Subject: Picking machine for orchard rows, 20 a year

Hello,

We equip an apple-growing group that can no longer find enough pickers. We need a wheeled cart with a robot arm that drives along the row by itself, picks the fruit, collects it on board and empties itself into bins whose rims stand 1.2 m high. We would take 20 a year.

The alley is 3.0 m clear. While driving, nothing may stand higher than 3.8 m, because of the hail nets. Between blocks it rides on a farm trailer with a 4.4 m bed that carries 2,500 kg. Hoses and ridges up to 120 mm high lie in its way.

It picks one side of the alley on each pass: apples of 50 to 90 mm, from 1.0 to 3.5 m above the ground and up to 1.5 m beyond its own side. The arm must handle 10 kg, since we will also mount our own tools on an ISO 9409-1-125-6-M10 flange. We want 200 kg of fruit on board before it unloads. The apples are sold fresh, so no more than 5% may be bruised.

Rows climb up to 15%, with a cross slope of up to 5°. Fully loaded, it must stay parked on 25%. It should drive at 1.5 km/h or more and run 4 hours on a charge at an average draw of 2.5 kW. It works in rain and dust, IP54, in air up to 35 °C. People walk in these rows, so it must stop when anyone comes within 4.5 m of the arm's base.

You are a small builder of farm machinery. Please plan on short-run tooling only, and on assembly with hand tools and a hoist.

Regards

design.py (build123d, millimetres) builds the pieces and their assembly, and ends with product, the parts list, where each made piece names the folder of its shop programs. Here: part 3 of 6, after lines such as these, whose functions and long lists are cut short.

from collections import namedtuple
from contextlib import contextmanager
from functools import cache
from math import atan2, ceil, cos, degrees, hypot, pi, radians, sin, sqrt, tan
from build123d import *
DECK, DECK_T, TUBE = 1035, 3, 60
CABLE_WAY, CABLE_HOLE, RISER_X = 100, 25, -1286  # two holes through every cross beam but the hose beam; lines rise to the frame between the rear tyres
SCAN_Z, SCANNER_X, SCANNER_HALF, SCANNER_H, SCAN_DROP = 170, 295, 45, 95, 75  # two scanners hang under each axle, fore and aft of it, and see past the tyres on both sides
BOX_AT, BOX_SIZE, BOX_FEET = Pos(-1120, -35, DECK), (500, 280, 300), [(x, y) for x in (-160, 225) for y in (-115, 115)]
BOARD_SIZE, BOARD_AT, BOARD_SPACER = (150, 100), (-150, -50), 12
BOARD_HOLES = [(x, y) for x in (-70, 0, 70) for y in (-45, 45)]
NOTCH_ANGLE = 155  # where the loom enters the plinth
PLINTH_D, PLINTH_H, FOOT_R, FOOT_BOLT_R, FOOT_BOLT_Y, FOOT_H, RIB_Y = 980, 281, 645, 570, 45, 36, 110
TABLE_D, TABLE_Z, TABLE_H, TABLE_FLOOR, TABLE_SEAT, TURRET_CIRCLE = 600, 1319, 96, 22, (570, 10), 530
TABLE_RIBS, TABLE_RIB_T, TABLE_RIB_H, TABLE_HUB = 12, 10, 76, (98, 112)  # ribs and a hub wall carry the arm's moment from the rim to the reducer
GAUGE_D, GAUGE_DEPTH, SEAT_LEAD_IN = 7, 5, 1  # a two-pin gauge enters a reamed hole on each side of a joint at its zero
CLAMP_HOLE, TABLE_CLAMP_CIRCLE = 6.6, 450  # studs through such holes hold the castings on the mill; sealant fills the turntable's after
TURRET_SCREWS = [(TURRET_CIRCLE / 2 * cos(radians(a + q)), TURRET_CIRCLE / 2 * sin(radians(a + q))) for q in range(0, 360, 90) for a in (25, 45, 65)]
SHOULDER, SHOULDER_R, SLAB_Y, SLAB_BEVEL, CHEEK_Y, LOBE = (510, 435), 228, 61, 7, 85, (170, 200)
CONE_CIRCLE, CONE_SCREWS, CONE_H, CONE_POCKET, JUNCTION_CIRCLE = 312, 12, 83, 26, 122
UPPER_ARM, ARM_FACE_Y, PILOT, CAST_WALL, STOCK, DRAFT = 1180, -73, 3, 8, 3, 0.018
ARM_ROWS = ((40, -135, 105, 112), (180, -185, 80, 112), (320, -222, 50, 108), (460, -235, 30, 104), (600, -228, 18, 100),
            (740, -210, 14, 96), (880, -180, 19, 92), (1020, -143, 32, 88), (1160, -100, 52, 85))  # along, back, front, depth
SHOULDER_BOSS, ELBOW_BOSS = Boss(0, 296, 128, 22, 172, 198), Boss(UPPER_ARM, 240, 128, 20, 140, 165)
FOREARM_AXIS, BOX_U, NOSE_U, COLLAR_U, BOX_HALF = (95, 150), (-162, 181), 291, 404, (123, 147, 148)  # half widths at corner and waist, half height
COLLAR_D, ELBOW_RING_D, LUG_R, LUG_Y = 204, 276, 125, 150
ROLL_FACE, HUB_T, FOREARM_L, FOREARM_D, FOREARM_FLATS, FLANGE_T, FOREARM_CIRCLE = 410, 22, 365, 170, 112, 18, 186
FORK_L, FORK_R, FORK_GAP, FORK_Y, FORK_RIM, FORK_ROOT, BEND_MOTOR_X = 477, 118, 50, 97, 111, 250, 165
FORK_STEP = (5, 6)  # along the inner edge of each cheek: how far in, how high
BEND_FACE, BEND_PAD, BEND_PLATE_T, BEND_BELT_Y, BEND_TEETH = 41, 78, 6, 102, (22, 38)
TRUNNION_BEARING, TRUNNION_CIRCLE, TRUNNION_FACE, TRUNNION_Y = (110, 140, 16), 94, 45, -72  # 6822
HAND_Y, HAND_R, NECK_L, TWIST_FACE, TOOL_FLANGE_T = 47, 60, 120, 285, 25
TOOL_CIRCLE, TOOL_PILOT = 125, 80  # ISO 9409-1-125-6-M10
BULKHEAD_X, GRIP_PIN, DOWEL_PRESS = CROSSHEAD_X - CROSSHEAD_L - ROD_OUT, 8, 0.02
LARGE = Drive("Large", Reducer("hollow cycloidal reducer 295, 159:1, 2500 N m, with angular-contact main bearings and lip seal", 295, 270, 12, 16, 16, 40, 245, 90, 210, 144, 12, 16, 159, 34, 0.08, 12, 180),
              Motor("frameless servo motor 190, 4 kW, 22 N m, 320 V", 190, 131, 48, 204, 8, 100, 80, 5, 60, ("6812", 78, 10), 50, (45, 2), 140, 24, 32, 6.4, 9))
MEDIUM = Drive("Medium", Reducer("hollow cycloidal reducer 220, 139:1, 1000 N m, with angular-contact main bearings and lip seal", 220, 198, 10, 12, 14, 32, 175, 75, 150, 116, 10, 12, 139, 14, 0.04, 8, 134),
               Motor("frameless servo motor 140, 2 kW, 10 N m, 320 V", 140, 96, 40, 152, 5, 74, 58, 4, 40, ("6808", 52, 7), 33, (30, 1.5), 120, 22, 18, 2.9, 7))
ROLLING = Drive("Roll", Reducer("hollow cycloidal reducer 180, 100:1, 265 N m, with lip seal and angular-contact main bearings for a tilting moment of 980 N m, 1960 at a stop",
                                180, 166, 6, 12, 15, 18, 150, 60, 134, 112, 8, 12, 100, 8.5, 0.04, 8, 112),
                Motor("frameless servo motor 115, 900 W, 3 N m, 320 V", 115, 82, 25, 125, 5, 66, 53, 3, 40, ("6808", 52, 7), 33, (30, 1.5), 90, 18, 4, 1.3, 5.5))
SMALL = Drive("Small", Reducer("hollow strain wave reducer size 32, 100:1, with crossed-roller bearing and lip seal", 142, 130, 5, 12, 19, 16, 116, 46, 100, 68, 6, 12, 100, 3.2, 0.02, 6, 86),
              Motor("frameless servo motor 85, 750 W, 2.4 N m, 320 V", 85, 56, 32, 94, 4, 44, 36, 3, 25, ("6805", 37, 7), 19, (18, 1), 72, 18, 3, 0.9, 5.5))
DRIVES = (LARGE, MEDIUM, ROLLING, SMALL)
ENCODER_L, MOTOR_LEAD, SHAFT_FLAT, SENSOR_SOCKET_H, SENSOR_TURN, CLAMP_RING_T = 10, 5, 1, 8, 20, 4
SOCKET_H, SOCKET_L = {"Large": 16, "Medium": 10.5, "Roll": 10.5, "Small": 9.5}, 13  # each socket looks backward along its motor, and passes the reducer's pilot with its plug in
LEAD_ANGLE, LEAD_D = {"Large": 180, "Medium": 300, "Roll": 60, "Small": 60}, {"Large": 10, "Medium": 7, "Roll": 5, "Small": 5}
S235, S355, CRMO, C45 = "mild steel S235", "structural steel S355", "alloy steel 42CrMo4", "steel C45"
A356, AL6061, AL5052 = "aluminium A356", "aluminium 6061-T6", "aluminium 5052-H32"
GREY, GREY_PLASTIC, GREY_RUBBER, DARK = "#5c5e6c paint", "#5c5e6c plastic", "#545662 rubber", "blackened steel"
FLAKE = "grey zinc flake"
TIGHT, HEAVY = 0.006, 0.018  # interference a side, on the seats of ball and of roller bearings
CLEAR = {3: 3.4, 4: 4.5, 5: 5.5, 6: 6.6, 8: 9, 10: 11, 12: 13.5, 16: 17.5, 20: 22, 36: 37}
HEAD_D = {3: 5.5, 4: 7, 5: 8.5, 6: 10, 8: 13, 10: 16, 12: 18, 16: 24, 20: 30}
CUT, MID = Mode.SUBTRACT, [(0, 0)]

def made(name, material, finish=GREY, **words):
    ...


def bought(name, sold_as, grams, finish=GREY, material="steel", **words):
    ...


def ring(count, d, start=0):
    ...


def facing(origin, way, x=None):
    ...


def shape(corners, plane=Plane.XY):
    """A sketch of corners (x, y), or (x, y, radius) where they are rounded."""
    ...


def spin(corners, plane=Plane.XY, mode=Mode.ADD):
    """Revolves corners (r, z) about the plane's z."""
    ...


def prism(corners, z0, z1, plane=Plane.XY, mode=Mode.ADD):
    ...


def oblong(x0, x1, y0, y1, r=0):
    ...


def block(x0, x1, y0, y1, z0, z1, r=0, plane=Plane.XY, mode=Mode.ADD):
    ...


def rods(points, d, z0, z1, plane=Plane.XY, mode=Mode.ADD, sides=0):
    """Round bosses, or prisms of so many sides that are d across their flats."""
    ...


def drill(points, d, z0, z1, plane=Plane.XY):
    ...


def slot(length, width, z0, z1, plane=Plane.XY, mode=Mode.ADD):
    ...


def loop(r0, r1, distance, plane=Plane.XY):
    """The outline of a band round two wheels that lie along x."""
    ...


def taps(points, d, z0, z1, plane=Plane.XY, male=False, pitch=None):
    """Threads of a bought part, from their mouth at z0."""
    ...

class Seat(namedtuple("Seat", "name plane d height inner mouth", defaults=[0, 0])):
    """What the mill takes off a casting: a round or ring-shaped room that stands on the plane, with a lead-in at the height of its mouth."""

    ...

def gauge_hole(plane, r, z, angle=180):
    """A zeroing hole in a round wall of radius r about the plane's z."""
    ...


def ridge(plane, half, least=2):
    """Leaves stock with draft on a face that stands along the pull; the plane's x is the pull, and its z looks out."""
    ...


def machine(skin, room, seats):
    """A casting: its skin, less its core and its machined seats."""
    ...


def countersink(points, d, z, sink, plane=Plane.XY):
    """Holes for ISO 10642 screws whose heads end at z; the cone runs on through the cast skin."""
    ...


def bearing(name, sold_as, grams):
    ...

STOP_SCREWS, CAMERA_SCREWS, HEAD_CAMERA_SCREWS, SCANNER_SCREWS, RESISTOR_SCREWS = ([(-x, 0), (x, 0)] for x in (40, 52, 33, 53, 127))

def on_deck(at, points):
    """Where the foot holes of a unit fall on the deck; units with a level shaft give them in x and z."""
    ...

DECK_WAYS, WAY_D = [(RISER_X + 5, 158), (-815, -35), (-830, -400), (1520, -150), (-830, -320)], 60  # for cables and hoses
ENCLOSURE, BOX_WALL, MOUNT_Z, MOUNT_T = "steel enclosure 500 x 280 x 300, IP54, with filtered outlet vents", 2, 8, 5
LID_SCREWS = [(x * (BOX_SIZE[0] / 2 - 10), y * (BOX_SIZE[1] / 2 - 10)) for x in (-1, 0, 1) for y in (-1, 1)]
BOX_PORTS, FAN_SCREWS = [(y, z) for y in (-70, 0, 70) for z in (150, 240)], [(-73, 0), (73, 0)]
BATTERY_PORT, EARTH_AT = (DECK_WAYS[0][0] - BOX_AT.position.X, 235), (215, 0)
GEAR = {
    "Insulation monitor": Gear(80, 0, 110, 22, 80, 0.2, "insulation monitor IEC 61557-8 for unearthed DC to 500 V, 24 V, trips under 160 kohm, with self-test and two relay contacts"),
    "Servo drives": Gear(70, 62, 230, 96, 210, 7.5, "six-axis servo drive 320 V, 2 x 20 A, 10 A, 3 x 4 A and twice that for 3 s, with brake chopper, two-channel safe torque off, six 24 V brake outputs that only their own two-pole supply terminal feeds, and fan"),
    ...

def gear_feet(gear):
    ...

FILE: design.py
@cache
def make_control_box_lid():
    with BuildPart() as lid:
        block(-BOX_SIZE[0] / 2, BOX_SIZE[0] / 2, -BOX_SIZE[1] / 2, BOX_SIZE[1] / 2, 0, BOX_WALL, 6)
        drill(LID_SCREWS, CLEAR[5], 0, BOX_WALL)
    return lid.part


@cache
def make_mounting_plate():
    x, y = BOX_SIZE[0] / 2 - 12, BOX_SIZE[1] / 2 - 12
    with BuildPart() as plate:
        block(-x, x, -y, y, 0, MOUNT_T, 6)
        for px, py in LID_SCREWS:
            block(px - 10, px + 10, py - 10, py + 10, 0, MOUNT_T, 3, mode=CUT)
        drill(BOX_FEET, CLEAR[8], 0, MOUNT_T)
        drill([(gear.x + dx, gear.y) for gear in GEAR.values() for dx, _ in gear_feet(gear)] + [EARTH_AT], 5, 0, MOUNT_T)
        drill([(BOARD_AT[0] + dx, BOARD_AT[1] + dy) for dx, dy in BOARD_HOLES], 3, 0, MOUNT_T)
    return plate.part


@cache
def make_gear(name):
    gear = GEAR[name]
    x, y = gear.length / 2, gear.width / 2
    with BuildPart() as unit:
        block(-x - 13, x + 13, -12, 12, 0, 4)
        block(-x, x, -y, y, 0, gear.height - 10, 3)
        block(8 - x, x - 8, -8, 8, gear.height - 10, gear.height)
        drill(gear_feet(gear), CLEAR[5], 0, 4)
    return unit.part


@cache
def make_valve_board():
    with BuildPart() as board:
        block(-BOARD_SIZE[0] / 2, BOARD_SIZE[0] / 2, -BOARD_SIZE[1] / 2, BOARD_SIZE[1] / 2, 0, 1.6)
        drill(BOARD_HOLES, 3.2, 0, 1.6)
    return board.part


@cache
def make_board_spacer():
    with BuildPart() as spacer:
        rods(MID, 5.5, 0, BOARD_SPACER, sides=6)
        rods(MID, 3, -5, 0)
        drill(MID, 3, BOARD_SPACER - 8, BOARD_SPACER)
    return spacer.part


@cache
def make_earth_stud():
    with BuildPart() as stud:
        rods(MID, 5, -MOUNT_T, 14)
        rods(MID, 9, 0, 9, sides=6)
    return stud.part


@cache
def make_grommet(wall, d=WAY_D):
    r, lip = d / 2, d / 20
    with BuildPart() as grommet:
        spin([(r - 4, -3), (r + lip - 1, -3), (r + lip, 0), (r, 0), (r, wall), (r + 4, wall), (r + 3, wall + 3), (r - 4, wall + 3)])
    return grommet.part


@cache
def make_cable_bush():
    with BuildPart() as bush:
        r = CABLE_HOLE / 2 - 0.1
        spin([(11, -2), (15, -2), (15, 0), (r, 0), (r, TUBE + 0.2), (r + 0.6, TUBE + 0.2), (r - 0.6, TUBE + 4), (11, TUBE + 4)])
        with PolarLocations(r, 4):
            with Locations((0, 0, TUBE)):
                Box(6, 2, 40, mode=CUT)
    return bush.part


@cache
def make_stop_button():
    with BuildPart() as button:
        block(-48, 48, -12, 12, 0, 4, 4)
        block(-30, 30, -28, 28, 0, 40, 6)
        spin([(0, 40), (12, 40), (12, 52), (20, 52), (20, 62, 6), (0, 64)])
        drill(STOP_SCREWS, CLEAR[5], 0, 4)
    return button.part


@cache
def make_radio_stop():
    with BuildPart() as radio:
        block(-48, 48, -12, 12, 0, 4, 4)
        block(-30, 30, -30, 30, 0, 38, 5)
        rods([(20, 26)], 9, 0, 105, Plane.YZ)
        drill(STOP_SCREWS, CLEAR[5], 0, 4)
    return radio.part


@cache
def make_safety_scanner():
    """It hangs from its base, so that its window, which scans square to z, is its lowest part."""
    half, window = SCANNER_HALF, 2 * SCAN_DROP - SCANNER_H
    with BuildPart() as scanner:
        block(-60, 60, -10, 10, 0, 4, 3)
        block(-half, half, -half, half, 0, window, 12)
        spin([(0, window), (half - 9, window), (half - 3, SCANNER_H - 5), (half - 3, SCANNER_H - 2), (half - 5, SCANNER_H), (0, SCANNER_H)])
        drill(SCANNER_SCREWS, CLEAR[5], 0, 4)
    return scanner.part


@cache
def make_filter_fan():  # the blades and the mat are left off
    with BuildPart() as fan:
        block(-81, 81, -12, 12, 0, 4, 4)
        block(-65, 65, -65, 65, 0, 44, 5)
        spin(oblong(24, 57, 0, 38), mode=CUT)
        for k in range(-4, 5):
            block(-55, 55, 12 * k - 4, 12 * k + 4, 38, 44, mode=CUT)
        drill(FAN_SCREWS, CLEAR[5], 0, 4)
    return fan.part


@cache
def make_braking_resistor():
    with BuildPart() as resistor:
        block(-135, 135, -20, 20, 0, 4, 4)
        block(-115, 115, -22, 22, 0, 32)
        for y in (-12, 0, 12):
            block(-115, 115, y - 3, y + 3, 26, 32, mode=CUT)
        drill(RESISTOR_SCREWS, CLEAR[5], 0, 4)
    return resistor.part


@cache
def make_camera(base, feet):
    """A stereo camera whose lenses are so far apart, with its screws at +-feet."""
    with BuildPart() as camera:
        block(-feet - 7, feet + 7, -8, 8, 0, 4, 3)
        slot(base + 34, 26, 0, 26)
        drill([(-base / 2, 0), (base / 2, 0)], 12, 25, 26)
        drill([(-feet, 0), (feet, 0)], CLEAR[5], 0, 4)
    return camera.part


# ================================================================ joint drives


def output_depth(r):
    return r.gap + round(0.6 * r.thick)


def motor_circle(drive):
    return ring(6, (drive.reducer.body + drive.motor.barrel) / 2, 30)


def motor_lengths(m):
    """From the reducer's back: end of the rotor, start of the bearing, end of the housing, of the brake, of the encoder."""
    rotor = MOTOR_LEAD + m.stack
    seat = rotor + m.lead_hole + 2
    housing = seat + m.bearing[2] + 3
    return rotor, seat, housing, housing + m.brake_l, housing + m.brake_l + ENCODER_L


def lead_z(m):
    """The stator's leads leave through the middle of the room behind it."""
    return sum(motor_lengths(m)[:2]) / 2


def dowel_place(r):
    """The pin that clocks a link to the output stands between two of its screws."""
    return ring(1, r.dowel_circle, 180 / r.out_count)


def dowel_hole(r, plane):
    """In the link; the plane is the output face."""
    drill(dowel_place(r), r.dowel, 0, r.dowel + 1.5, plane)


def brake_circle(m):
    return ring(3, m.brake - 3 * m.small)


for drive in DRIVES:
    size, r, m = drive
    bought(f"{size} reducer case", r.name, 645 * r.kg, DARK, threads=taps(motor_circle(drive), m.screw, -r.length, 2.5 * m.screw - r.length))
    bought(f"{size} reducer output", r.name, 290 * r.kg, "steel", threads=taps(ring(r.out_count, r.out_circle), r.out_screw, 0, -2.2 * r.out_screw))
    bought(f"{size} reducer input", r.name, 65 * r.kg, "steel", threads=taps(ring(6, m.hub_circle), m.small, -r.length, 3 * m.small - r.length))
    bought(f"{size} stator", m.name, 780 * m.kg, "copper")
    bought(f"{size} rotor", m.name, 220 * m.kg, DARK)
    for part, share in (("body", 0.88), ("disc", 0.12)):
        bought(f"{size} brake {part}", f"spring-applied brake {m.brake_nm} N m, 24 V 0.8 A", share * m.brake ** 2 * m.brake_l / 240, DARK)
    for part, share in (("head", 0.6), ("ring", 0.4)):
        bought(f"{size} encoder {part}", f"hollow multi-turn absolute encoder, 19 bit, bore {m.journal}", share * 1.2 * m.brake, "black plastic", "aluminium")
    bearing(f"{size} rotor bearing", f"sealed ball bearing {m.bearing[0]}", m.journal ** 2 / 34)
    bought(f"{size} motor socket", f"keyed four-pole angled motor socket 400 V for a {LEAD_D[size]} mm cable", 2 * LEAD_D[size], "black plastic", "PA6")
    bought(f"Diamond pin {r.dowel}", f"hardened diamond locating pin {r.dowel} x {2 * r.dowel}", r.dowel ** 3 / 90, "steel")
    made(f"{size} motor housing", AL6061, "aluminium")
    made(f"{size} rotor shaft", C45, "steel")
    made(f"{size} cable tube", AL6061, "aluminium")
for size in ("Large", "Medium"):
    made(f"{size} clamp ring", C45, "zinc steel")


@cache
def make_diamond_pin(d):
    """Its head is relieved along x, toward the pilot, so that it only clocks the link that the pilot centres."""
    r, land, head = d / 2, d / 12, d / 2 - d / 400  # the head is 0.5% under its hole, which may so lie 1.4% of d nearer or further
    with BuildPart() as pin:
        spin([(0, -d), (r - 0.5, -d), (r, 0.5 - d), (r, 0), (head, 0), (head, d - 1), (r - 0.5, d), (0, d)])
        for side in (1, -1):
            prism([(side * land, -r), (side * 0.75 * r, 0), (side * land, r), (side * d, r), (side * d, -r)], 0, d, mode=CUT)
    return pin.part


@cache
def make_clamp_ring(r):
    """It spreads the output screws' force on the casting."""
    with BuildPart() as washer:
        spin(oblong(r.out_circle / 2 - r.out_screw, r.out_circle / 2 + r.out_screw, 0, CLAMP_RING_T))
        drill(ring(r.out_count, r.out_circle), CLEAR[r.out_screw], 0, CLAMP_RING_T)
    return washer.part

@cache
def make_motor_socket(drive):
    """z looks out of the housing; the plug comes from +y."""
    hole, high = drive.motor.lead_hole, SOCKET_H[drive.size]
    with BuildPart() as socket:
        prism([(-high / 2, 0), (high / 2, 0), (high / 2, high, high / 2 - 0.5), (-high / 2, high, high / 2 - 0.5)], -SOCKET_L, hole / 2 + 2, Plane.XZ)
        rods(MID, hole - 0.1, -3, 0)
        drill(MID, hole - 1.6, -3, high / 2)
        drill([(0, high / 2)], high - 2, -SOCKET_L, 5 - SOCKET_L, Plane.XZ)
    return socket.part


@cache
def make_reducer_case(drive):
    _, r, m = drive
    out, hub, z, back = r.out / 2 + 0.05, m.hub / 2 + 0.05, -output_depth(r), -r.length
    with BuildPart() as case:
        spin([(out, -r.gap), (r.flange / 2, -r.gap), (r.flange / 2, -r.gap - r.thick), (r.body / 2 - r.play, -r.gap - r.thick), (r.body / 2 - r.play, back + 1), (r.body / 2 - 1, back),
              (m.stator / 2 - 0.02, back), (m.stator / 2 - 0.02, back - 3), (m.air / 2 + 2, back - 3), (m.air / 2 + 2, back), (hub, back), (hub, back + 5.95), (hub + 3, back + 5.95),
              (hub + 3, back + 12.05), (hub, back + 12.05), (hub, z - 0.05), (out + 3, z - 0.05), (out + 3, z + 5.05), (out, z + 5.05)])
        drill(ring(r.count, r.circle), CLEAR[r.screw], -r.gap - r.thick, 0)
        drill(motor_circle(drive), m.screw, back, back + 2.5 * m.screw)
    return case.part


@cache
def make_reducer_output(drive):
    _, r, m = drive
    out, z = r.out / 2, -output_depth(r)
    with BuildPart() as output:
        spin([(m.tube[0] / 2 + 0.03, 0), (out - 0.6, 0), (out - r.play, -0.6), (out - r.play, z + 5), (out + 3, z + 5), (out + 3, z), (m.tube[0] / 2 + 0.03, z)])
        drill(ring(r.out_count, r.out_circle), r.out_screw, -2.2 * r.out_screw, 0)
        drill(dowel_place(r), r.dowel - DOWEL_PRESS, -r.dowel, 0)
    return output.part


@cache
def make_reducer_input(drive):
    _, r, m = drive
    hub, z, back = m.hub / 2, -output_depth(r) - 0.5, -r.length
    with BuildPart() as wave:
        spin([(m.bore / 2, z), (hub, z), (hub, back + 12), (hub + 3, back + 12), (hub + 3, back + 6), (hub, back + 6), (hub, back), (m.journal / 2 + 0.03, back), (m.journal / 2 + 0.03, back + 5), (m.bore / 2, back + 5)])
        drill(ring(6, m.hub_circle), m.small, back, back + 3 * m.small)
    return wave.part


@cache
def make_motor_housing(drive):
    """From here on z runs back from the reducer."""
    _, r, m = drive
    rotor, seat, end, _, _ = motor_lengths(m)
    flange, barrel, bore, race = r.body / 2 - 0.5, m.barrel / 2, m.stator / 2, m.bearing[1] / 2 - TIGHT
    with BuildPart() as housing:
        spin([(bore + 0.5, 0), (flange, 0), (flange, 1.5 * m.screw), (barrel, 1.5 * m.screw), (barrel, end - 3), (barrel - 3, end), (race - 2, end), (race - 2, end - 3), (race, end - 3),
              (race, seat + 0.5), (race + 0.5, seat), (bore - 3, seat), (bore - 3, rotor), (bore, rotor), (bore, 0.5)])
        drill(motor_circle(drive), CLEAR[m.screw], 0, 1.5 * m.screw)
        drill(brake_circle(m), m.small, seat, end)
        drill([(0, lead_z(m))], m.lead_hole, 0, barrel, Plane(Rot(0, 0, LEAD_ANGLE[drive.size]) * Plane.YZ.location))
    return housing.part


@cache
def make_rotor_shaft(drive):
    m = drive.motor
    rotor, seat, housed, _, end = motor_lengths(m)
    r, hub = m.journal / 2 + TIGHT, m.hub / 2 - 0.03
    with BuildPart() as shaft:
        spin([(m.bore / 2, -4), (r - 0.5, -4), (r, -3.5), (r, 0), (hub, 0), (hub, rotor - 0.5), (hub - 0.5, rotor), (r + 1.5, rotor), (r + 1.5, seat), (r, seat), (r, end - 1.5), (r - 0.5, end - 1), (m.bore / 2, end - 1)])
        block(m.journal / 2 - SHAFT_FLAT, m.journal, -r, r, housed, end, mode=CUT)
        drill(ring(6, m.hub_circle), CLEAR[m.small], 0, rotor)
        drill(ring(6, m.hub_circle), HEAD_D[m.small] + 0.5, 2 * m.small, rotor)
    return shaft.part


@cache
def make_holder(drive, length):
    """The standing half of a brake or an encoder, with its half of their keyed socket, which looks backward."""
    m, socket = drive.motor, (0, 6) if length == ENCODER_L else (length - 6, length)
    r, bore, disc = m.brake / 2, m.journal / 2 + 3.05, m.brake / 2 - 3 * m.small + 0.05
    turned = Plane(Rot(0, 0, LEAD_ANGLE[drive.size] + SENSOR_TURN))
    with BuildPart() as holder:
        spin([(bore, 0), (r, 0), (r, length), (bore, length), (bore, length - 2.95), (disc, length - 2.95), (disc, length - 6.05), (bore, length - 6.05)])
        block(r - 1, r + SENSOR_SOCKET_H, -6, 6, *socket, plane=turned)
        if length == ENCODER_L:
            drill([(r + SENSOR_SOCKET_H / 2, 0)], 6, 2, 6, turned)
        drill(brake_circle(m), CLEAR[m.small], 0, length)
    return holder.part


@cache
def make_runner(m, length):
    """The turning half of a brake or an encoder, bonded to the shaft and driven by its flat."""
    bore, hub, disc = m.journal / 2 + 0.03, m.journal / 2 + 3, m.brake / 2 - 3 * m.small
    with BuildPart() as runner:
        spin([(bore, 1), (hub, 1), (hub, length - 6), (disc, length - 6), (disc, length - 3), (hub, length - 3), (hub, length - 2), (bore, length - 2)])
        block(bore - SHAFT_FLAT, bore + 0.5, -sqrt(m.journal * SHAFT_FLAT), sqrt(m.journal * SHAFT_FLAT), 1, length - 2)
    return runner.part


def tube_length(drive):
    return drive.reducer.length + motor_lengths(drive.motor)[4] - 2


@cache
def make_cable_tube(drive):
    d, wall = drive.motor.tube
    with BuildPart() as sleeve:
        spin(oblong(d / 2 - wall, d / 2, 0, tube_length(drive)))
    return sleeve.part


def reducer_room(r, plane, wall, top):
    """The core of a reducer's seat and its print; the plane is the output face."""
    floor = -r.gap - r.thick
    spin([(0, floor - wall - 6), (r.body / 2 - STOCK, floor - wall - 6), (r.body / 2 - STOCK - 1, floor + STOCK), (r.flange / 2 - STOCK, floor + STOCK), (r.flange / 2 - STOCK - 0.025 * (top - floor), top), (0, top)], plane)


def reducer_seats(r, plane, wall):
    floor = -r.gap - r.thick
    return [Seat("reducer seat", plane.offset(floor), r.flange + 1, r.gap + r.thick), Seat("reducer pilot H7", plane.offset(floor - wall - 1), r.body, wall + 2, mouth=wall + 1)]


def reducer_taps(r, plane):
    drill(ring(r.count, r.circle), r.screw, -r.gap - r.thick - 2.2 * r.screw - 2, -r.gap - r.thick, plane)


# ================================================================ arm castings: a skin, a core with its prints, seats and holes

for name in ("Plinth", "Turntable", "Turret", "Upper arm", "Elbow housing", "Forearm", "Wrist fork", "Hand"):
    made(name, A356)  # heat-treated to T6 at the foundry before it is milled, which the steps leave out
WAIST_FACE, SEAT_WALL = Plane.XY.offset(TABLE_Z + PILOT - DECK), 34
FEET = [Rot(0, 0, a) for a in range(45, 360, 90)]  # on the diagonals, so that the plinth fits the router's table
POCKET_W, POCKET_Y, POCKET_Z = 260, 392, 50


def tapered(x0, x1, y0, y1, z0, top, z1, at=Location(), mode=Mode.ADD):
    """A drafted block from one rectangle to another."""
    loft([at * shape(oblong(x0, x1, y0, y1, 4), Plane.XY.offset(z0)), at * shape(oblong(*top, 4), Plane.XY.offset(z1))], ruled=True, mode=mode)


@cache
def plinth_skin():
    r = PLINTH_D / 2
    with BuildPart() as skin:
        spin([(0, 2), (r, 2), (r - 4, 215), (r - 25, 248), (342, 250), (313, PLINTH_H + STOCK), (0, PLINTH_H + STOCK)])
        for foot in FEET:
            tapered(r - 40, FOOT_R, -RIB_Y - 21, RIB_Y + 21, 2, (r - 40, FOOT_R - 1, -RIB_Y - 20, RIB_Y + 20), FOOT_H + 2, foot)
            spin([(0, -STOCK), (72, -STOCK), (73, 2), (0, 2)], Plane(foot * Pos(FOOT_BOLT_R, 0, 0)))
            for y in (-RIB_Y, RIB_Y):
                tapered(r - 40, 612, y - 19, y + 19, 3, (r - 40, 560, y - 15, y + 15), 214, foot)
        tapered(-POCKET_W / 2 + 4, POCKET_W / 2 - 4, POCKET_Y + 4, r + 20, POCKET_Z, (-POCKET_W / 2, POCKET_W / 2, POCKET_Y, r + 20), 260, mode=CUT)
    return skin.part


@cache
def plinth_room():
    r, under = PLINTH_D / 2 - 10, WAIST_FACE.origin.Z - LARGE.reducer.gap - LARGE.reducer.thick - SEAT_WALL
    with BuildPart() as room:
        spin([(0, -40), (r - 2, -40), (r, 2), (r - 4, 212, 10), (r - 21, 238, 10), (338, 240), (311, PLINTH_H - 10, 10), (164, PLINTH_H - 10, 10), (160, under), (0, under)])
        for angle in range(15, 360, 30):  # ribs under the roof
            prism([(150, under - 1), (r + 5, 110), (r + 5, 300), (150, 300)], -5, 5, Plane(Rot(0, 0, angle) * Plane.XZ.location), CUT)
        tapered(-POCKET_W / 2 - 6, POCKET_W / 2 + 6, POCKET_Y - 6, r + 30, POCKET_Z - 10, (-POCKET_W / 2 - 10, POCKET_W / 2 + 10, POCKET_Y - 10, r + 30), 260, mode=CUT)
        tapered(r - 20, r + 50, -30, 30, 2, (r - 20, r + 46, -26, 26), 54, Rot(0, 0, NOTCH_ANGLE + 45))
        reducer_room(LARGE.reducer, WAIST_FACE, SEAT_WALL, 35)
    return room.part


PLINTH_TOP = [Seat("top face", Plane.XY.offset(PLINTH_H), 650, 10), *reducer_seats(LARGE.reducer, WAIST_FACE, SEAT_WALL)]
PLINTH_SPOTS = [Seat("spot face", Plane(foot * Pos(FOOT_BOLT_R, y, FOOT_H)), 42, 10) for foot in FEET for y in (-FOOT_BOLT_Y, FOOT_BOLT_Y)]
PLINTH_UNDER = [Seat("foot", Plane(foot * Pos(FOOT_BOLT_R, 0, 0) * Rot(180, 0, 0)), 170, 10) for foot in FEET]
PLINTH_HOLES = [p for foot in FEET for p in on_deck(foot, [(FOOT_BOLT_R, -FOOT_BOLT_Y), (FOOT_BOLT_R, FOOT_BOLT_Y)])]
PLINTH_CLAMPS, PLINTH_SEAT = ring(LARGE.reducer.count, LARGE.reducer.circle), WAIST_FACE.origin.Z - LARGE.reducer.gap - LARGE.reducer.thick


@cache
def make_plinth():
    with BuildPart() as plinth:
        machine(plinth_skin(), plinth_room(), PLINTH_TOP + PLINTH_SPOTS + PLINTH_UNDER)
        reducer_taps(LARGE.reducer, WAIST_FACE)
        drill(PLINTH_CLAMPS, CLAMP_HOLE, PLINTH_SEAT - SEAT_WALL, PLINTH_SEAT)
        drill(PLINTH_HOLES, CLEAR[20], 0, FOOT_H)
        drill(ring(1, 720, 225), GAUGE_D, 250 - GAUGE_DEPTH, 252)
    return plinth.part


bought("Plinth seal", "self-adhesive EPDM sponge strip 8 x 3", 12, "black rubber", "rubber foam EPDM")
bought("Loom entry", "split cable entry 60 x 54, IP54", 40, "black rubber", "rubber EPDM")  # its slit inserts seal and grip each line, and are drawn as one opening


@cache
def make_plinth_seal():
    with BuildPart() as seal:
        spin(oblong(PLINTH_D / 2 - 9, PLINTH_D / 2 - 1, 0, 3))
        block(0, PLINTH_D, -30.5, 30.5, 0, 3, mode=CUT)
    return seal.part


@cache
def make_loom_entry():
    with BuildPart() as entry:
        prism([(-30.3, 0), (30.3, 0), (26.2, 54.2), (-26.2, 54.2)], PLINTH_D / 2 - 14, PLINTH_D / 2 + 2, Plane.YZ)
        drill([(0, 28)], 43, 0, PLINTH_D, Plane.YZ)
    return entry.part


@cache
def turntable_skin():
    r = TABLE_D / 2
    with BuildPart() as skin:
        spin([(0, -STOCK), (125, -STOCK), (127, 1), (r + 1, 1), (r - 1, TABLE_H + STOCK), (0, TABLE_H + STOCK)])
    return skin.part


@cache
def turntable_room():
    r, rim = TABLE_D / 2, TURRET_CIRCLE / 2 - 16
    with BuildPart() as room:
        spin([(0, -35), (39, -35), (40, 1), (39, TABLE_FLOOR + STOCK), (95, TABLE_FLOOR + STOCK), (130, 17), (r - 13, 15, 8), (r - 14, 48, 8), (rim, 60, 5), (rim - 2, TABLE_H + 35), (0, TABLE_H + 35)])
        spin([(TABLE_HUB[0] - 1, 10), (TABLE_HUB[1] + 1, 10), (TABLE_HUB[1], TABLE_RIB_H), (TABLE_HUB[0], TABLE_RIB_H)], mode=CUT)
        for k in range(TABLE_RIBS):
            block(TABLE_HUB[0] + 4, r, -TABLE_RIB_T / 2, TABLE_RIB_T / 2, 10, TABLE_RIB_H, plane=Plane(Rot(0, 0, 360 * (k + 0.5) / TABLE_RIBS)), mode=CUT)
    return room.part


TABLE_TOP = [Seat("rim", Plane.XY.offset(TABLE_H), TABLE_D + 10, 10), Seat("turret seat", Plane.XY.offset(TABLE_H - TABLE_SEAT[1]), TABLE_SEAT[0], 15, mouth=TABLE_SEAT[1]), Seat("screw face", Plane.XY.offset(TABLE_FLOOR), 186, 10)]
TABLE_UNDER = [Seat("under face", facing((0, 0, 0), (0, 0, -1)), 270, 10), Seat("output pilot H7", facing((0, 0, PILOT), (0, 0, -1)), LARGE.reducer.out, 10, mouth=PILOT)]
TABLE_CLAMPS = ring(6, TABLE_CLAMP_CIRCLE)


@cache
def make_turntable():
    r, seat = LARGE.reducer, TABLE_H - TABLE_SEAT[1]
    with BuildPart() as table:
        machine(turntable_skin(), turntable_room(), TABLE_TOP + TABLE_UNDER)
        drill(ring(r.out_count, r.out_circle), CLEAR[r.out_screw], 0, TABLE_FLOOR)
        drill(TURRET_SCREWS, 10, seat - 24, seat)
        drill(TABLE_CLAMPS, CLAMP_HOLE, 0, TABLE_FLOOR)
        dowel_hole(r, Plane.XY.offset(PILOT))
        gauge_hole(Plane.XY, TABLE_D / 2, 30)
    return table.part


def across(y):
    """A plane at y, with the arm's x and z as its x and y; its own z points to the right."""
    return Plane.XZ.offset(-y)


def leftward(x, y, z):
    return facing((x, y, z), (0, 1, 0))


@cache
def turret_side(cheek, inset=0):
    """The side outline of the turret's slab, or of its raised cheek."""
    (x, z), r, slope, throat = SHOULDER, SHOULDER_R, radians(42), 293
    top, chin = (x - r * sin(slope), z + r * cos(slope)), (x, z - r)
    foot = (x - throat * sin(radians(50 if cheek else 58)), z - r - throat * (1 - cos(radians(50 if cheek else 58))))
    back = (top[0] - (top[1] - 190) / tan(slope), 190)
    with BuildSketch() as side:
        with BuildLine():
            Line(back, top)
            ThreePointArc(top, (x + r, z), chin)
            RadiusArc(chin, foot, -throat)
            ThreePointArc(foot, (110, 62), back) if cheek else Polyline(foot, (foot[0], -5), (-268, -5), (-268, 190), back)
        make_face()
        if inset:
            offset(amount=-inset, kind=Kind.INTERSECTION)
    return side.face()


SHOULDER_FACE = across(ARM_FACE_Y - PILOT).shift_origin((SHOULDER[0], ARM_FACE_Y - PILOT, SHOULDER[1]))
CONE_FACE, JUNCTION_FACE = leftward(SHOULDER[0], CHEEK_Y, SHOULDER[1]), leftward(LOBE[0], CHEEK_Y, LOBE[1])


@cache
def turret_skin():
    r = TABLE_D / 2
    with BuildPart() as skin:
        spin([(0, -20), (r, -20), (r, 2), (r - 20, 21), (0, 21)])
        ridge(facing((0, 0, -TABLE_SEAT[1]), (0, 0, -1), (0, 1, 0)), r, 0.5)
        prism([(0, 21), (r + 10, 15), (r + 10, 40), (-r - 10, 40), (-r - 10, 15)], -r - 10, r + 10, Plane.YZ, CUT)
        loft([across(0) * turret_side(False), across(SLAB_Y) * turret_side(False, 1.3)], ruled=True)
        loft([across(0) * turret_side(False), across(SLAB_BEVEL - SLAB_Y) * turret_side(False, 1.2), across(-SLAB_Y) * turret_side(False, 1 + SLAB_BEVEL)], ruled=True)
        loft([across(SLAB_Y) * turret_side(True, 2), across(CHEEK_Y - 2) * turret_side(True, 20)], ruled=True)
        for plane, d in ((CONE_FACE, CONE_CIRCLE + 30), (JUNCTION_FACE, JUNCTION_CIRCLE + 22), (leftward(292, CHEEK_Y, LOBE[1]), 50)):
            spin([(0, -4), (d / 2, -4), (d / 2 - 1, STOCK), (0, STOCK)], plane)
    return skin.part


@cache
def turret_room():
    floor = -LARGE.reducer.gap - LARGE.reducer.thick - SEAT_WALL
    with BuildPart() as room:
        extrude(across(SLAB_Y - CAST_WALL) * turret_side(False, CAST_WALL + 1), 2 * (SLAB_Y - CAST_WALL), dir=(0, -1, 0))
        loft([across(SLAB_Y - CAST_WALL) * turret_side(True, CAST_WALL + 2), across(CHEEK_Y - 2 - CAST_WALL) * turret_side(True, 26)], ruled=True)
        block(-TABLE_D / 2, TABLE_D / 2, -SLAB_Y, SLAB_Y, -10, 14, mode=CUT)
        spin([(0, 0), (166, 0), (160, floor), (0, floor)], SHOULDER_FACE, CUT)
        for plane, circle, hole in ((CONE_FACE, CONE_CIRCLE, 284), (JUNCTION_FACE, JUNCTION_CIRCLE, 100)):
            rods(MID, circle + 24, -18, 0, plane, CUT)
            spin([(0, -20), (hole / 2, -20), (hole / 2 - 1.5, 40), (0, 40)], plane)
        reducer_room(LARGE.reducer, SHOULDER_FACE, SEAT_WALL, 25)
        rods(MID, 80, -60, 20)
    return room.part


TURRET_RIGHT = reducer_seats(LARGE.reducer, SHOULDER_FACE, SEAT_WALL)
TURRET_LEFT = [Seat("cone face", CONE_FACE, CONE_CIRCLE + 40, 10), Seat("junction face", JUNCTION_FACE, JUNCTION_CIRCLE + 30, 10)]
TURRET_UNDER = [Seat("foot", facing((0, 0, -TABLE_SEAT[1]), (0, 0, -1)), TABLE_D + 20, 10), Seat("spigot", facing((0, 0, 0.2), (0, 0, -1)), TABLE_D + 50, 20, TABLE_SEAT[0] - 0.2)]
TURRET_SCREW_Z = 16.2


@cache
def make_turret():
    with BuildPart() as turret:
        machine(turret_skin(), turret_room(), TURRET_RIGHT + TURRET_LEFT + TURRET_UNDER)
        reducer_taps(LARGE.reducer, SHOULDER_FACE)
        drill(ring(CONE_SCREWS, CONE_CIRCLE), 8, -18, 0, CONE_FACE)
        drill(ring(4, JUNCTION_CIRCLE), 5, -13, 0, JUNCTION_FACE)
        countersink(TURRET_SCREWS, 10, TURRET_SCREW_Z, 3)
        drill([(SHOULDER[0] - 156, SHOULDER[1])], GAUGE_D, -GAUGE_DEPTH, 2, across(-SLAB_Y))
    return turret.part


def arm_section(x, back, front, depth, wall=0):
    """Flat on the inner side, a full oval on the outer."""
    middle, half, low, high = -(back + front) / 2, (front - back) / 2 - wall, 2 + wall, depth - wall
    oval = [Vector(x, middle + half * cos(t), low + (high - low) * sin(t)) for t in (0, pi / 2, pi)]
    lean = 0.04
    poles = [(oval[0], Vector(x, middle + half * (1 - lean), low + 0.66 * (high - low)), Vector(x, middle + 0.62 * half, high), oval[1]),
             (oval[1], Vector(x, middle - 0.62 * half, high), Vector(x, middle - half * (1 - lean), low + 0.66 * (high - low)), oval[2])]
    points = [Edge.make_bezier(*p) @ (k / 4) for p in poles for k in range(4)] + [oval[2]]
    ways = [poles[0][1] - oval[0], oval[2] - poles[1][2]]
    return Face(Wire([Edge.make_spline(points, [w.normalized() * (half + depth) / 5.5 for w in ways], parameters=list(range(9)), scale=False), Edge.make_line(oval[2], oval[0])]))


ARM_BOSSES = ((SHOULDER_BOSS, LARGE.reducer), (ELBOW_BOSS, MEDIUM.reducer))


def cap_screws(boss):
    return ring(3, (boss.cap + boss.opening) / 2, 90)


@cache
def upper_arm_skin():
    """x runs from shoulder to elbow, y backward, z out to the right."""
    with BuildPart() as skin:
        loft([arm_section(*row) for row in ARM_ROWS])
        for boss, _ in ARM_BOSSES:
            r = boss.d / 2
            spin([(0, -STOCK), (r + 0.8, -STOCK), (r + 1, 2), (r - 1.3, boss.height - 9), (r - 13, boss.height + STOCK), (0, boss.height + STOCK)], Plane((boss.x, 0, 0)))
    return skin.part


@cache
def upper_arm_room():
    with BuildPart() as room:
        loft([arm_section(*row, CAST_WALL) for row in ARM_ROWS])
        for boss, reducer in ARM_BOSSES:
            r, hub, top, at = boss.d / 2 - CAST_WALL, reducer.out / 2, boss.floor + STOCK, Plane((boss.x, 0, 0))
            rods(MID, 2 * r - 8, -10, boss.height, at, CUT)
            spin([(0, -35), (29, -35), (30, 2), (29, top), (hub - 8, top), (hub + 14, 12), (r, 12, 5), (r - 2, boss.height - 18, 5), (boss.opening / 2, boss.height - 13), (boss.opening / 2 - 1.2, boss.height + 38), (0, boss.height + 38)], at)
    return room.part


ARM_OUTER = [s for boss, _ in ARM_BOSSES for s in (Seat("cap face", Plane((boss.x, 0, boss.height)), boss.d, 10), Seat("screw face", Plane((boss.x, 0, boss.floor)), boss.opening - 2, 8))]
ARM_INNER = [s for boss, r in ARM_BOSSES for s in (Seat("inner face", facing((boss.x, 0, 0), (0, 0, -1)), boss.d + 10, 10), Seat("output pilot H7", facing((boss.x, 0, PILOT), (0, 0, -1)), r.out, 10, mouth=PILOT))]


@cache
def make_upper_arm():
    with BuildPart() as arm:
        machine(upper_arm_skin(), upper_arm_room(), ARM_OUTER + ARM_INNER)
        for boss, r in ARM_BOSSES:
            drill(ring(r.out_count, r.out_circle), CLEAR[r.out_screw], 0, boss.floor, Plane((boss.x, 0, 0)))
            drill(cap_screws(boss), 4, boss.height - 10, boss.height, Plane((boss.x, 0, 0)))
            dowel_hole(r, Plane((boss.x, 0, PILOT)))
            gauge_hole(Plane((boss.x, 0, 0)), boss.d / 2 + 1, 8, 0 if boss.x else 180)
    return arm.part


def along_forearm(u):
    return facing((u, *FOREARM_AXIS), (1, 0, 0))


def barrel(plane, inset=0, half=BOX_HALF):
    """The elbow box's section: flat above and below, bowed at the sides."""
    corner, waist, high = (v - inset for v in half)
    with BuildSketch(plane) as section:
        with BuildLine():
            for side in (1, -1):
                ThreePointArc((side * corner, -side * high), (side * waist, 0), (side * corner, side * high))
                Line((side * corner, side * high), (-side * corner, side * high))
        make_face()
        fillet(section.vertices(), 4)
    return section.sketch.face()


ELBOW_FACE, ROLL_PLANE, NOSE_HALF = across(ARM_FACE_Y - PILOT), along_forearm(ROLL_FACE), (100, 122, 120)
ELBOW_RING_Y, ELBOW_WALL, ROLL_WALL, TWIST_WALL = (ARM_FACE_Y + 3, -4), 26, 20, 16
BOX_SCREWS = [(x * (BOX_HALF[0] - 11), z * (BOX_HALF[2] - 13)) for x in (-1, 0, 1) for z in (-1, 1)] + [(x * (BOX_HALF[1] - 12), 0) for x in (-1, 1)]
BOX_CLAMPS = [(0, z) for z in (-60, -20, 20, 60)]  # in a bar across the opening behind the cover


def lug(inset):
    """The eight-sided bulge round the elbow's motor, crowned for draft."""
    r, end = LUG_R - 4 - inset, LUG_Y - inset
    a = r * tan(pi / 8)
    half = [(0, r + a * DRAFT), (a, r, 4), (r, a, 4), (r, -a, 4), (a, -r, 4)]
    with BuildPart() as bulge:
        prism(half + [(-x, -y, *radius) for x, y, *radius in half], -20, end, leftward(0, 0, 0))
        spin([(0, -20), (r + 20, -20), (r + 20, end - 13), (14, end), (0, end)], leftward(0, 0, 0), Mode.INTERSECT)
    return bulge.part


@cache
def elbow_skin():
    with BuildPart() as skin:
        loft([barrel(along_forearm(BOX_U[0] - STOCK), 1.5), barrel(along_forearm(0), -1.7), barrel(along_forearm(BOX_U[1]), 1.8), barrel(along_forearm(NOSE_U), 0, NOSE_HALF)], ruled=True)
        spin([(0, -5), (113, -5), (112, 20), (COLLAR_D / 2 + 1, 22), (COLLAR_D / 2 - 1, COLLAR_U + STOCK - NOSE_U), (0, COLLAR_U + STOCK - NOSE_U)], along_forearm(NOSE_U))
        spin([(0, ELBOW_RING_Y[0] - 8), (ELBOW_RING_D / 2, ELBOW_RING_Y[0] - 8), (ELBOW_RING_D / 2, -52), (ELBOW_RING_D / 2 - 3, -50), (ELBOW_RING_D / 2, -48), (ELBOW_RING_D / 2, -14),
              (LUG_R, ELBOW_RING_Y[1]), (0, ELBOW_RING_Y[1])], leftward(0, 0, 0))
        add(lug(0))
        ridge(across(ELBOW_RING_Y[0]), ELBOW_RING_D / 2)
    return skin.part


@cache
def elbow_room():
    r, floor = COLLAR_D / 2 - CAST_WALL, ROLL_FACE - ROLLING.reducer.gap - ROLLING.reducer.thick - ROLL_WALL
    with BuildPart() as room:
        loft([barrel(along_forearm(BOX_U[0] + 14), CAST_WALL), barrel(along_forearm(0), CAST_WALL - 3), barrel(along_forearm(BOX_U[1] - 1), CAST_WALL + 1), barrel(along_forearm(NOSE_U - CAST_WALL), CAST_WALL - 1, NOSE_HALF)], ruled=True)
        loft([barrel(along_forearm(BOX_U[0] - 40), 23), barrel(along_forearm(BOX_U[0] + 15), 21.5)], ruled=True)
        block(-16, 16, -BOX_HALF[2], BOX_HALF[2], -STOCK, 12, plane=along_forearm(BOX_U[0]), mode=CUT)
        spin([(0, NOSE_U - 20), (r + 1, NOSE_U - 20), (r - 1, floor, 6), (0, floor)], along_forearm(0))
        add(lug(CAST_WALL))
        rods(MID, 2 * LUG_R, ELBOW_RING_Y[0], ELBOW_RING_Y[1], leftward(0, 0, 0), CUT)
        reducer_room(MEDIUM.reducer, ELBOW_FACE, ELBOW_WALL, 35)
        reducer_room(ROLLING.reducer, ROLL_PLANE, ROLL_WALL, 35)
    return room.part


ELBOW_RIGHT = [Seat("ring face", across(ELBOW_RING_Y[0]), ELBOW_RING_D + 10, 10), *reducer_seats(MEDIUM.reducer, ELBOW_FACE, ELBOW_WALL)]
ELBOW_FRONT = [Seat("collar face", along_forearm(COLLAR_U), COLLAR_D + 10, 10), *reducer_seats(ROLLING.reducer, ROLL_PLANE, ROLL_WALL)]
ELBOW_BACK = [Seat("cover face", facing((BOX_U[0], *FOREARM_AXIS), (-1, 0, 0)), 400, 10)]


@cache
def make_elbow_housing():
    with BuildPart() as housing:
        machine(elbow_skin(), elbow_room(), ELBOW_RIGHT + ELBOW_FRONT + ELBOW_BACK)
        reducer_taps(MEDIUM.reducer, ELBOW_FACE)
        reducer_taps(ROLLING.reducer, ROLL_PLANE)
        gauge_hole(ELBOW_FACE, ELBOW_RING_D / 2, -15, 270)
        gauge_hole(ROLL_PLANE, COLLAR_D / 2 - 1, -16, 0)
        drill(BOX_SCREWS, 5, 0, 12, along_forearm(BOX_U[0]))
        drill(BOX_CLAMPS, CLAMP_HOLE, 0, 12, along_forearm(BOX_U[0]))
    return housing.part


FOREARM_PILOT, FOREARM_SPIGOT, LEAD_IN, FOREARM_SCREWS = 90, 89.94, 0.5, ring(8, FOREARM_CIRCLE, 22.5)


def flatted_tube(d, flats, x0, x1, r=0):
    with BuildSketch(Plane.YZ.offset(x0)) as section:
        Circle(d / 2)
        Rectangle(d + 2, flats, mode=Mode.INTERSECT)
        if r:
            fillet(section.vertices(), r)
    extrude(section.sketch, x1 - x0, dir=(1, 0, 0))


@cache
def forearm_skin():
    with BuildPart() as skin:
        flatted_tube(FOREARM_D, FOREARM_FLATS, 0, FOREARM_L)
        for end in (Plane.YZ, facing((FOREARM_L, 0, 0), (-1, 0, 0))):
            spin([(0, -10), (COLLAR_D / 2, -10), (COLLAR_D / 2, FLANGE_T - 0.8), (0, FLANGE_T + 9)], end)
            ridge(facing(end.offset(-PILOT).origin, tuple(-end.z_dir), (0, 0, 1)), COLLAR_D / 2)
    return skin.part


@cache
def forearm_room():
    with BuildPart() as room:
        flatted_tube(FOREARM_D - 2 * CAST_WALL, FOREARM_FLATS - 2 * CAST_WALL, FLANGE_T - 2, FOREARM_L - FLANGE_T + 2, 4)
        rods(MID, FOREARM_PILOT - 16, -50, FOREARM_L + 50, Plane.YZ)
    return room.part


FOREARM_ENDS = [[Seat("spigot face", end.offset(PILOT), COLLAR_D + 10, 10), Seat("flange and spigot", end, COLLAR_D + 30, 10, FOREARM_SPIGOT)]
                for end in (facing((0, 0, 0), (-1, 0, 0)), facing((FOREARM_L, 0, 0), (1, 0, 0)))]


@cache
def make_forearm():
    spigot = FOREARM_SPIGOT / 2
    with BuildPart() as forearm:
        machine(forearm_skin(), forearm_room(), FOREARM_ENDS[0] + FOREARM_ENDS[1])
        for end in (Plane.YZ, facing((FOREARM_L, 0, 0), (-1, 0, 0))):
            countersink(FOREARM_SCREWS, 6, FLANGE_T, 0.8, end)
            spin([(spigot - LEAD_IN, -PILOT), (spigot, -PILOT), (spigot, LEAD_IN - PILOT)], end, CUT)
    return forearm.part


@cache
def fork_side(inset=0):
    """The cheeks' outline: round at the bend axis, with rounded shoulders at the flange."""
    with BuildSketch() as side:
        add(loop(85 - inset, FORK_R - inset, FORK_L - 140, Plane((140, 0, 0))))
    return side.face()


BEND_PLANE, BEND_MOTOR_PAD = across(BEND_FACE).shift_origin((FORK_L, BEND_FACE, 0)), leftward(BEND_MOTOR_X, BEND_PAD, 0)
BEND_FLOOR, BEND_PAD_D, BEND_SLIDE = BEND_FACE + SMALL.reducer.gap, 118, (-3, 12)  # the motor slides out to tension its belt, and in to pass it over the flanges
BEND_PLATE_SCREWS = [(x + sum(BEND_SLIDE) / 2, y) for x in (-17, 17) for y in (-42, 42)]
FORK_COVER_SCREWS = [(75, 0), (FORK_L + FORK_R - 20, 0)] + [(x, side * (65 + (x - 140) * (FORK_R - 85) / (FORK_L - 140))) for x in (190, 330, FORK_L) for side in (-1, 1)]


@cache
def fork_skin():
    r = COLLAR_D / 2
    with BuildPart() as skin:
        spin([(0, -8), (r, -8), (r, 16), (r - 3, 18), (r - 3, 48), (r - 8, 52), (r - 10, 80), (60, 110), (0, 110)], Plane.YZ)
        ridge(facing((0, 0, 0), (-1, 0, 0)), r)
        for side in (-1, 1):
            loft([across(0) * fork_side(), across(side * FORK_Y) * fork_side(2)], ruled=True)
            loft([across(side * FORK_Y) * fork_side(5), across(side * (FORK_RIM + STOCK)) * fork_side(14)], ruled=True)
    return skin.part


@cache
def fork_room():
    wall, root = FORK_GAP + 10, FORK_ROOT - CAST_WALL
    with BuildPart() as room:
        for side in (-1, 1):
            extrude(across(side * (wall + STOCK * (side > 0))) * fork_side(10), FORK_Y - 5 - wall - STOCK * (side > 0), dir=(0, side, 0))
            loft([across(side * (FORK_Y - 6)) * fork_side(25), across(side * (FORK_RIM + 35)) * fork_side(26.2)], ruled=True)
        block(0, root + 7, -100, 100, -BEND_PAD - STOCK, 0, plane=Plane.XZ, mode=CUT)
        rods([(FORK_L, 0)], TRUNNION_BEARING[1] + 20, 0, STOCK - TRUNNION_Y, Plane.XZ, CUT)
        prism([(85, -58, 20), (root, -74, 20), (root, 74, 20), (85, 58, 20)], 10 - BEND_PAD, wall + 1, Plane.XZ)
        block(BEND_SLIDE[0] - 34, BEND_SLIDE[1] + 34, -34, 34, -20, 10, 6, BEND_MOTOR_PAD)
        spin([(0, -45), (FOREARM_PILOT / 2 - STOCK, -45), (FOREARM_PILOT / 2 - STOCK, 18), (88, 18), (82, 58), (55, 100), (0, 100)], Plane.YZ)
        for side in (-1, 1):
            loft([shape(oblong(FORK_ROOT, FORK_L + 140, -140, 140), across(0)), shape(oblong(FORK_ROOT, FORK_L + 138, -138, 138), across(side * FORK_GAP))], ruled=True)
            with BuildSketch(across(side * FORK_GAP)) as rebate:
                Polygon(*oblong(FORK_ROOT, FORK_L + 138, -138, 138), align=None)
                add(fork_side(FORK_STEP[0]), mode=CUT)
            extrude(rebate.sketch, FORK_STEP[1], dir=(0, side, 0))
        rods([(FORK_L, 0)], SMALL.reducer.out, -wall - 10, 0, Plane.XZ)
        rods([(FORK_L, 0)], TRUNNION_BEARING[1] - 14, 0, 10 - TRUNNION_Y, Plane.XZ)
    return room.part


FORK_TOP = [Seat("cover face", leftward(316, FORK_RIM, 0), 530, 10), Seat("reducer seat", leftward(FORK_L, BEND_FLOOR, 0), SMALL.reducer.flange + 0.1, 12, mouth=STOCK),
            Seat("output bore", leftward(FORK_L, FORK_GAP - 1, 0), SMALL.reducer.out + 4, 20), *[Seat("motor pad", leftward(BEND_MOTOR_X + x, BEND_PAD, 0), BEND_PAD_D, 8) for x in (0, BEND_SLIDE[1])]]
FORK_BOTTOM = [Seat("cover face", facing((316, -FORK_RIM, 0), (0, -1, 0)), 530, 10), Seat("bearing seat N7", facing((FORK_L, TRUNNION_Y + TRUNNION_BEARING[2], 0), (0, -1, 0)), TRUNNION_BEARING[1] - 2 * TIGHT, 25, mouth=TRUNNION_BEARING[2] + STOCK)]
FORK_BACK = [Seat("flange", facing((0, 0, 0), (-1, 0, 0)), COLLAR_D + 10, 10), Seat("pilot H7", facing((6, 0, 0), (-1, 0, 0)), FOREARM_PILOT, 12, mouth=6)]


@cache
def make_wrist_fork():
    r = SMALL.reducer
    with BuildPart() as fork:
        machine(fork_skin(), fork_room(), FORK_TOP + FORK_BOTTOM + FORK_BACK)
        drill(FOREARM_SCREWS, 6, 0, 17, Plane.YZ)
        drill(ring(r.count, r.circle), r.screw, FORK_GAP - BEND_FLOOR, 0, leftward(FORK_L, BEND_FLOOR, 0))
        drill(BEND_PLATE_SCREWS, 5, -10, 0, BEND_MOTOR_PAD)
        gauge_hole(BEND_PLANE, FORK_R - 1, -24, 0)
        for side in (-1, 1):
            drill(FORK_COVER_SCREWS, 4, side * FORK_RIM, side * (FORK_RIM - 12), Plane.XZ)
    return fork.part


TWIST_PLANE, TRUNNION_PILOT, NECK_WALL = facing((TWIST_FACE, 0, 0), (1, 0, 0)), 82, 10


@cache
def hand_skin():
    r, front = COLLAR_D / 2, TWIST_FACE - 6
    with BuildPart() as skin:
        for side in (-1, 1):
            loft([loop(HAND_R + 1, 46, NECK_L, across(0)), loop(HAND_R, 45, NECK_L, across(side * HAND_Y))], ruled=True)
        spin([(0, NECK_L + 5), (42, NECK_L + 5), (50, NECK_L + 18), (r - 6, front - 65), (r - 6, front - 45), (r, front - 39), (r, front + 8), (0, front + 8)], Plane.YZ)
        ridge(facing((front, 0, 0), (1, 0, 0)), r)
    return skin.part


@cache
def hand_room():
    floor = TWIST_FACE - SMALL.reducer.gap - SMALL.reducer.thick - TWIST_WALL
    with BuildPart() as room:
        extrude(loop(HAND_R - CAST_WALL, 37, NECK_L, across(BEND_FACE - NECK_WALL - STOCK)), BEND_FACE + TRUNNION_FACE - 2 * NECK_WALL - STOCK - 2, dir=(0, -1, 0))
        spin([(0, NECK_L + 7), (30, NECK_L + 7), (43, NECK_L + 22), (88, floor - 18), (88, floor), (0, floor)], Plane.YZ)
        reducer_room(SMALL.reducer, TWIST_PLANE, TWIST_WALL, 40)
        spin([(0, 0), (TRUNNION_PILOT / 2 - STOCK, 0), (TRUNNION_PILOT / 2 - STOCK - 2, 85), (0, 85)], Plane.XZ)
    return room.part


HAND_FRONT = [Seat("front face", TWIST_PLANE.offset(-6), COLLAR_D + 10, 10), *reducer_seats(SMALL.reducer, TWIST_PLANE, TWIST_WALL)]
HAND_TOP = [Seat("output pilot H7", leftward(0, BEND_FACE, 0), SMALL.reducer.out, 12, mouth=HAND_Y - BEND_FACE)]
HAND_BOTTOM = [Seat("trunnion face", across(-TRUNNION_FACE), TRUNNION_BEARING[0] + 1, 8), Seat("trunnion pilot H7", across(-31), TRUNNION_PILOT, 20, mouth=TRUNNION_FACE - 31), Seat("screw face", across(BEND_FACE - NECK_WALL), TRUNNION_PILOT - 2, 8)]


@cache
def make_hand():
    r = SMALL.reducer
    with BuildPart() as hand:
        machine(hand_skin(), hand_room(), HAND_FRONT + HAND_TOP + HAND_BOTTOM)
        reducer_taps(r, TWIST_PLANE)
        drill(ring(r.out_count, r.out_circle), CLEAR[r.out_screw], -BEND_FACE, NECK_WALL - BEND_FACE, Plane.XZ)
        drill(ring(6, TRUNNION_CIRCLE), 5, 33, TRUNNION_FACE, Plane.XZ)
        dowel_hole(r, across(BEND_FACE))
        gauge_hole(across(BEND_FACE), HAND_R, 6)
        gauge_hole(TWIST_PLANE, COLLAR_D / 2, -18, 0)
    return hand.part


# ================================================================ covers and wrist parts

# Covers, the deck's hatch, reducer flanges and the head's base are bedded on liquid sealant, which isn't drawn
for name in ("Shoulder cap", "Elbow cap", "Shoulder cone", "Junction box"):
    made(name, "PA12")
for name in ("Box cover", "Fork cover"):
    made(name, AL5052)
for name in ("Roll hub", "Tool flange", "Head base"):
    made(name, AL6061)
made("Trunnion", AL6061, "aluminium")
made("Motor plate", AL6061, "aluminium")
COVER_T, SLEEVE_OD, SLEEVE_L = 3, {4: 6, 5: 7.5, 8: 11}, {4: 4, 5: 8, 8: 8}  # sleeves carry the screws of the printed covers
for size, grams in ((4, 0.4), (5, 1.3), (8, 2)):
    bought(f"Cover sleeve M{size}", f"compression limiter {CLEAR[size]} x {SLEEVE_OD[size]} x {SLEEVE_L[size]}", grams, FLAKE)

@cache
def make_boss_cap(boss):
    r, spigot = boss.cap / 2, boss.opening / 2 - 2.5
    with BuildPart() as cap:
        with BuildSketch(Plane.XZ):
            with BuildLine():
                Polyline((spigot, 4), (r - 1, 4), (r, 3), (r, 0), (spigot, 0), (spigot, -6), (spigot - 3, -6), (spigot - 3, 1))
                TangentArc((0, 9), (spigot - 3, 1), tangent=(1, 0))
                Line((0, 9), (0, 12))
                TangentArc((0, 12), (spigot, 4), tangent=(1, 0))
            make_face()
        revolve(axis=Axis.Z)
        drill(cap_screws(boss), SLEEVE_OD[4] + 0.2, 0, 4)
    return cap.part


@cache
def make_shoulder_cone():
    """Its screws stand in pockets that notch the cone."""
    r, top, holes = CONE_CIRCLE / 2 + 12, CONE_H, ring(CONE_SCREWS, CONE_CIRCLE)
    skin = [(r, 0), (r, 8), (r - 2, 8), (106, top - 4), (100, top), (70, top), (68, top + 8), (48, top + 8), (48, top + 4), (22, top + 4), (20, top + 12), (0, top + 12)]
    with BuildPart() as cone:
        spin([*skin, (0, top + 1), (66, top + 1), (68, top - 4), (100, top - 4), (r - 8, 8), (142, 8), (142, 0)])
        rods(holes, CONE_POCKET + 8, 8, top / 2 + 8)
        spin([*skin, (0, 0)], mode=Mode.INTERSECT)
        drill(holes, CONE_POCKET, 8, top)
        rods(ring(6, 70), 12, top + 4, top + 9, sides=6)
        drill(holes, SLEEVE_OD[8] + 0.2, 0, 8)
    return cone.part


@cache
def make_junction_box():
    with BuildPart() as box:
        rods(MID, JUNCTION_CIRCLE + 18, 0, 8)
        block(-38, 38, -38, 38, 8, 66, 5)
        block(-40, 40, -40, 40, 66, 88, 8)
        block(-34, 34, -34, 34, 0, 84, 4, mode=CUT)
        drill(ring(4, JUNCTION_CIRCLE), SLEEVE_OD[5] + 0.2, 0, 8)
    return box.part


@cache
def make_box_cover():
    with BuildPart() as cover:
        extrude(barrel(Plane.XY, 2), COVER_T, dir=(0, 0, 1))
        drill(BOX_SCREWS, CLEAR[5], 0, COVER_T)
    return cover.part


@cache
def make_fork_cover():
    with BuildPart() as cover:
        extrude(fork_side(14), COVER_T, dir=(0, 0, 1))
        drill(FORK_COVER_SCREWS, CLEAR[4], 0, COVER_T)
    return cover.part


TOOL_SCREWS, TOOL_DOWEL, OUTPUT_WEB = ring(6, TOOL_CIRCLE), ring(1, TOOL_CIRCLE, 30), 13


@cache
def make_output_flange(tool):
    """The roll hub, or the tool flange; its back takes the reducer's output."""
    reducer = SMALL.reducer if tool else ROLLING.reducer
    r, out, pattern = COLLAR_D / 2, reducer.out / 2, ring(reducer.out_count, reducer.out_circle)
    t, pilot = (TOOL_FLANGE_T, TOOL_PILOT / 2) if tool else (HUB_T, FOREARM_PILOT / 2)
    with BuildPart() as flange:
        spin([(out + 0.5, 0), (r - 1, 0), (r, 1), (r, t - 1 - 5 * tool), (r - 1 - 12 * tool, t), (pilot + 0.5, t), (pilot, t - 0.5), (pilot, OUTPUT_WEB - 0.5 * (not tool)), (16, OUTPUT_WEB - 0.5 * (not tool)), (16, 4), (out, 4), (out, 0.5)])
        drill(pattern, CLEAR[reducer.out_screw], 0, t)
        dowel_hole(reducer, Plane.XY.offset(4))
        gauge_hole(Plane.XY, r, 10, 0)
        if tool:
            drill(TOOL_SCREWS, 10, 0, t)
            drill(TOOL_DOWEL, 10 - DOWEL_PRESS, 0, t)  # reamed under, so that the standard's dowel stays in the flange
        else:
            drill(pattern, HEAD_D[reducer.out_screw] + 1.5, OUTPUT_WEB, t)
            drill(FOREARM_SCREWS, 6, 0, t)
    return flange.part


bearing("Trunnion bearing", "sealed ball bearing 6822", 500)
TRUNNION_L = -TRUNNION_Y - TRUNNION_FACE


@cache
def make_trunnion():
    r, pilot = TRUNNION_BEARING[0] / 2 + TIGHT, TRUNNION_PILOT / 2 - 0.03
    with BuildPart() as trunnion:
        spin([(30, -6), (pilot - 0.5, -6), (pilot, -5.5), (pilot, 0), (r - 0.5, 0), (r, 0.5), (r, TRUNNION_L), (r + 3, TRUNNION_L), (r + 3, TRUNNION_L + 4), (33, TRUNNION_L + 4), (30, TRUNNION_L + 1)])
        drill(ring(6, TRUNNION_CIRCLE), CLEAR[5], 0, TRUNNION_L + 4)
    return trunnion.part


BEND_MOTOR, BEND_MOTOR_SCREWS = "AC servo motor 60 mm, 400 W, 1.27 N m, with 1.5 N m brake and absolute encoder", ring(4, 70, 45)
bought("Bend motor", BEND_MOTOR, 1780, "black plastic", threads=taps(BEND_MOTOR_SCREWS, 5, 0, -10))
bought("Bend motor shaft", BEND_MOTOR, 120, "steel")
PULLEY_SCREW_Z = -8.5
bought("Motor pulley", "timing pulley HTD 5M, 22 teeth, bore 14 with flat", 30, "aluminium", "aluminium", threads=taps([(0, PULLEY_SCREW_Z)], 3, 14.9, 5.6, Plane.YZ))
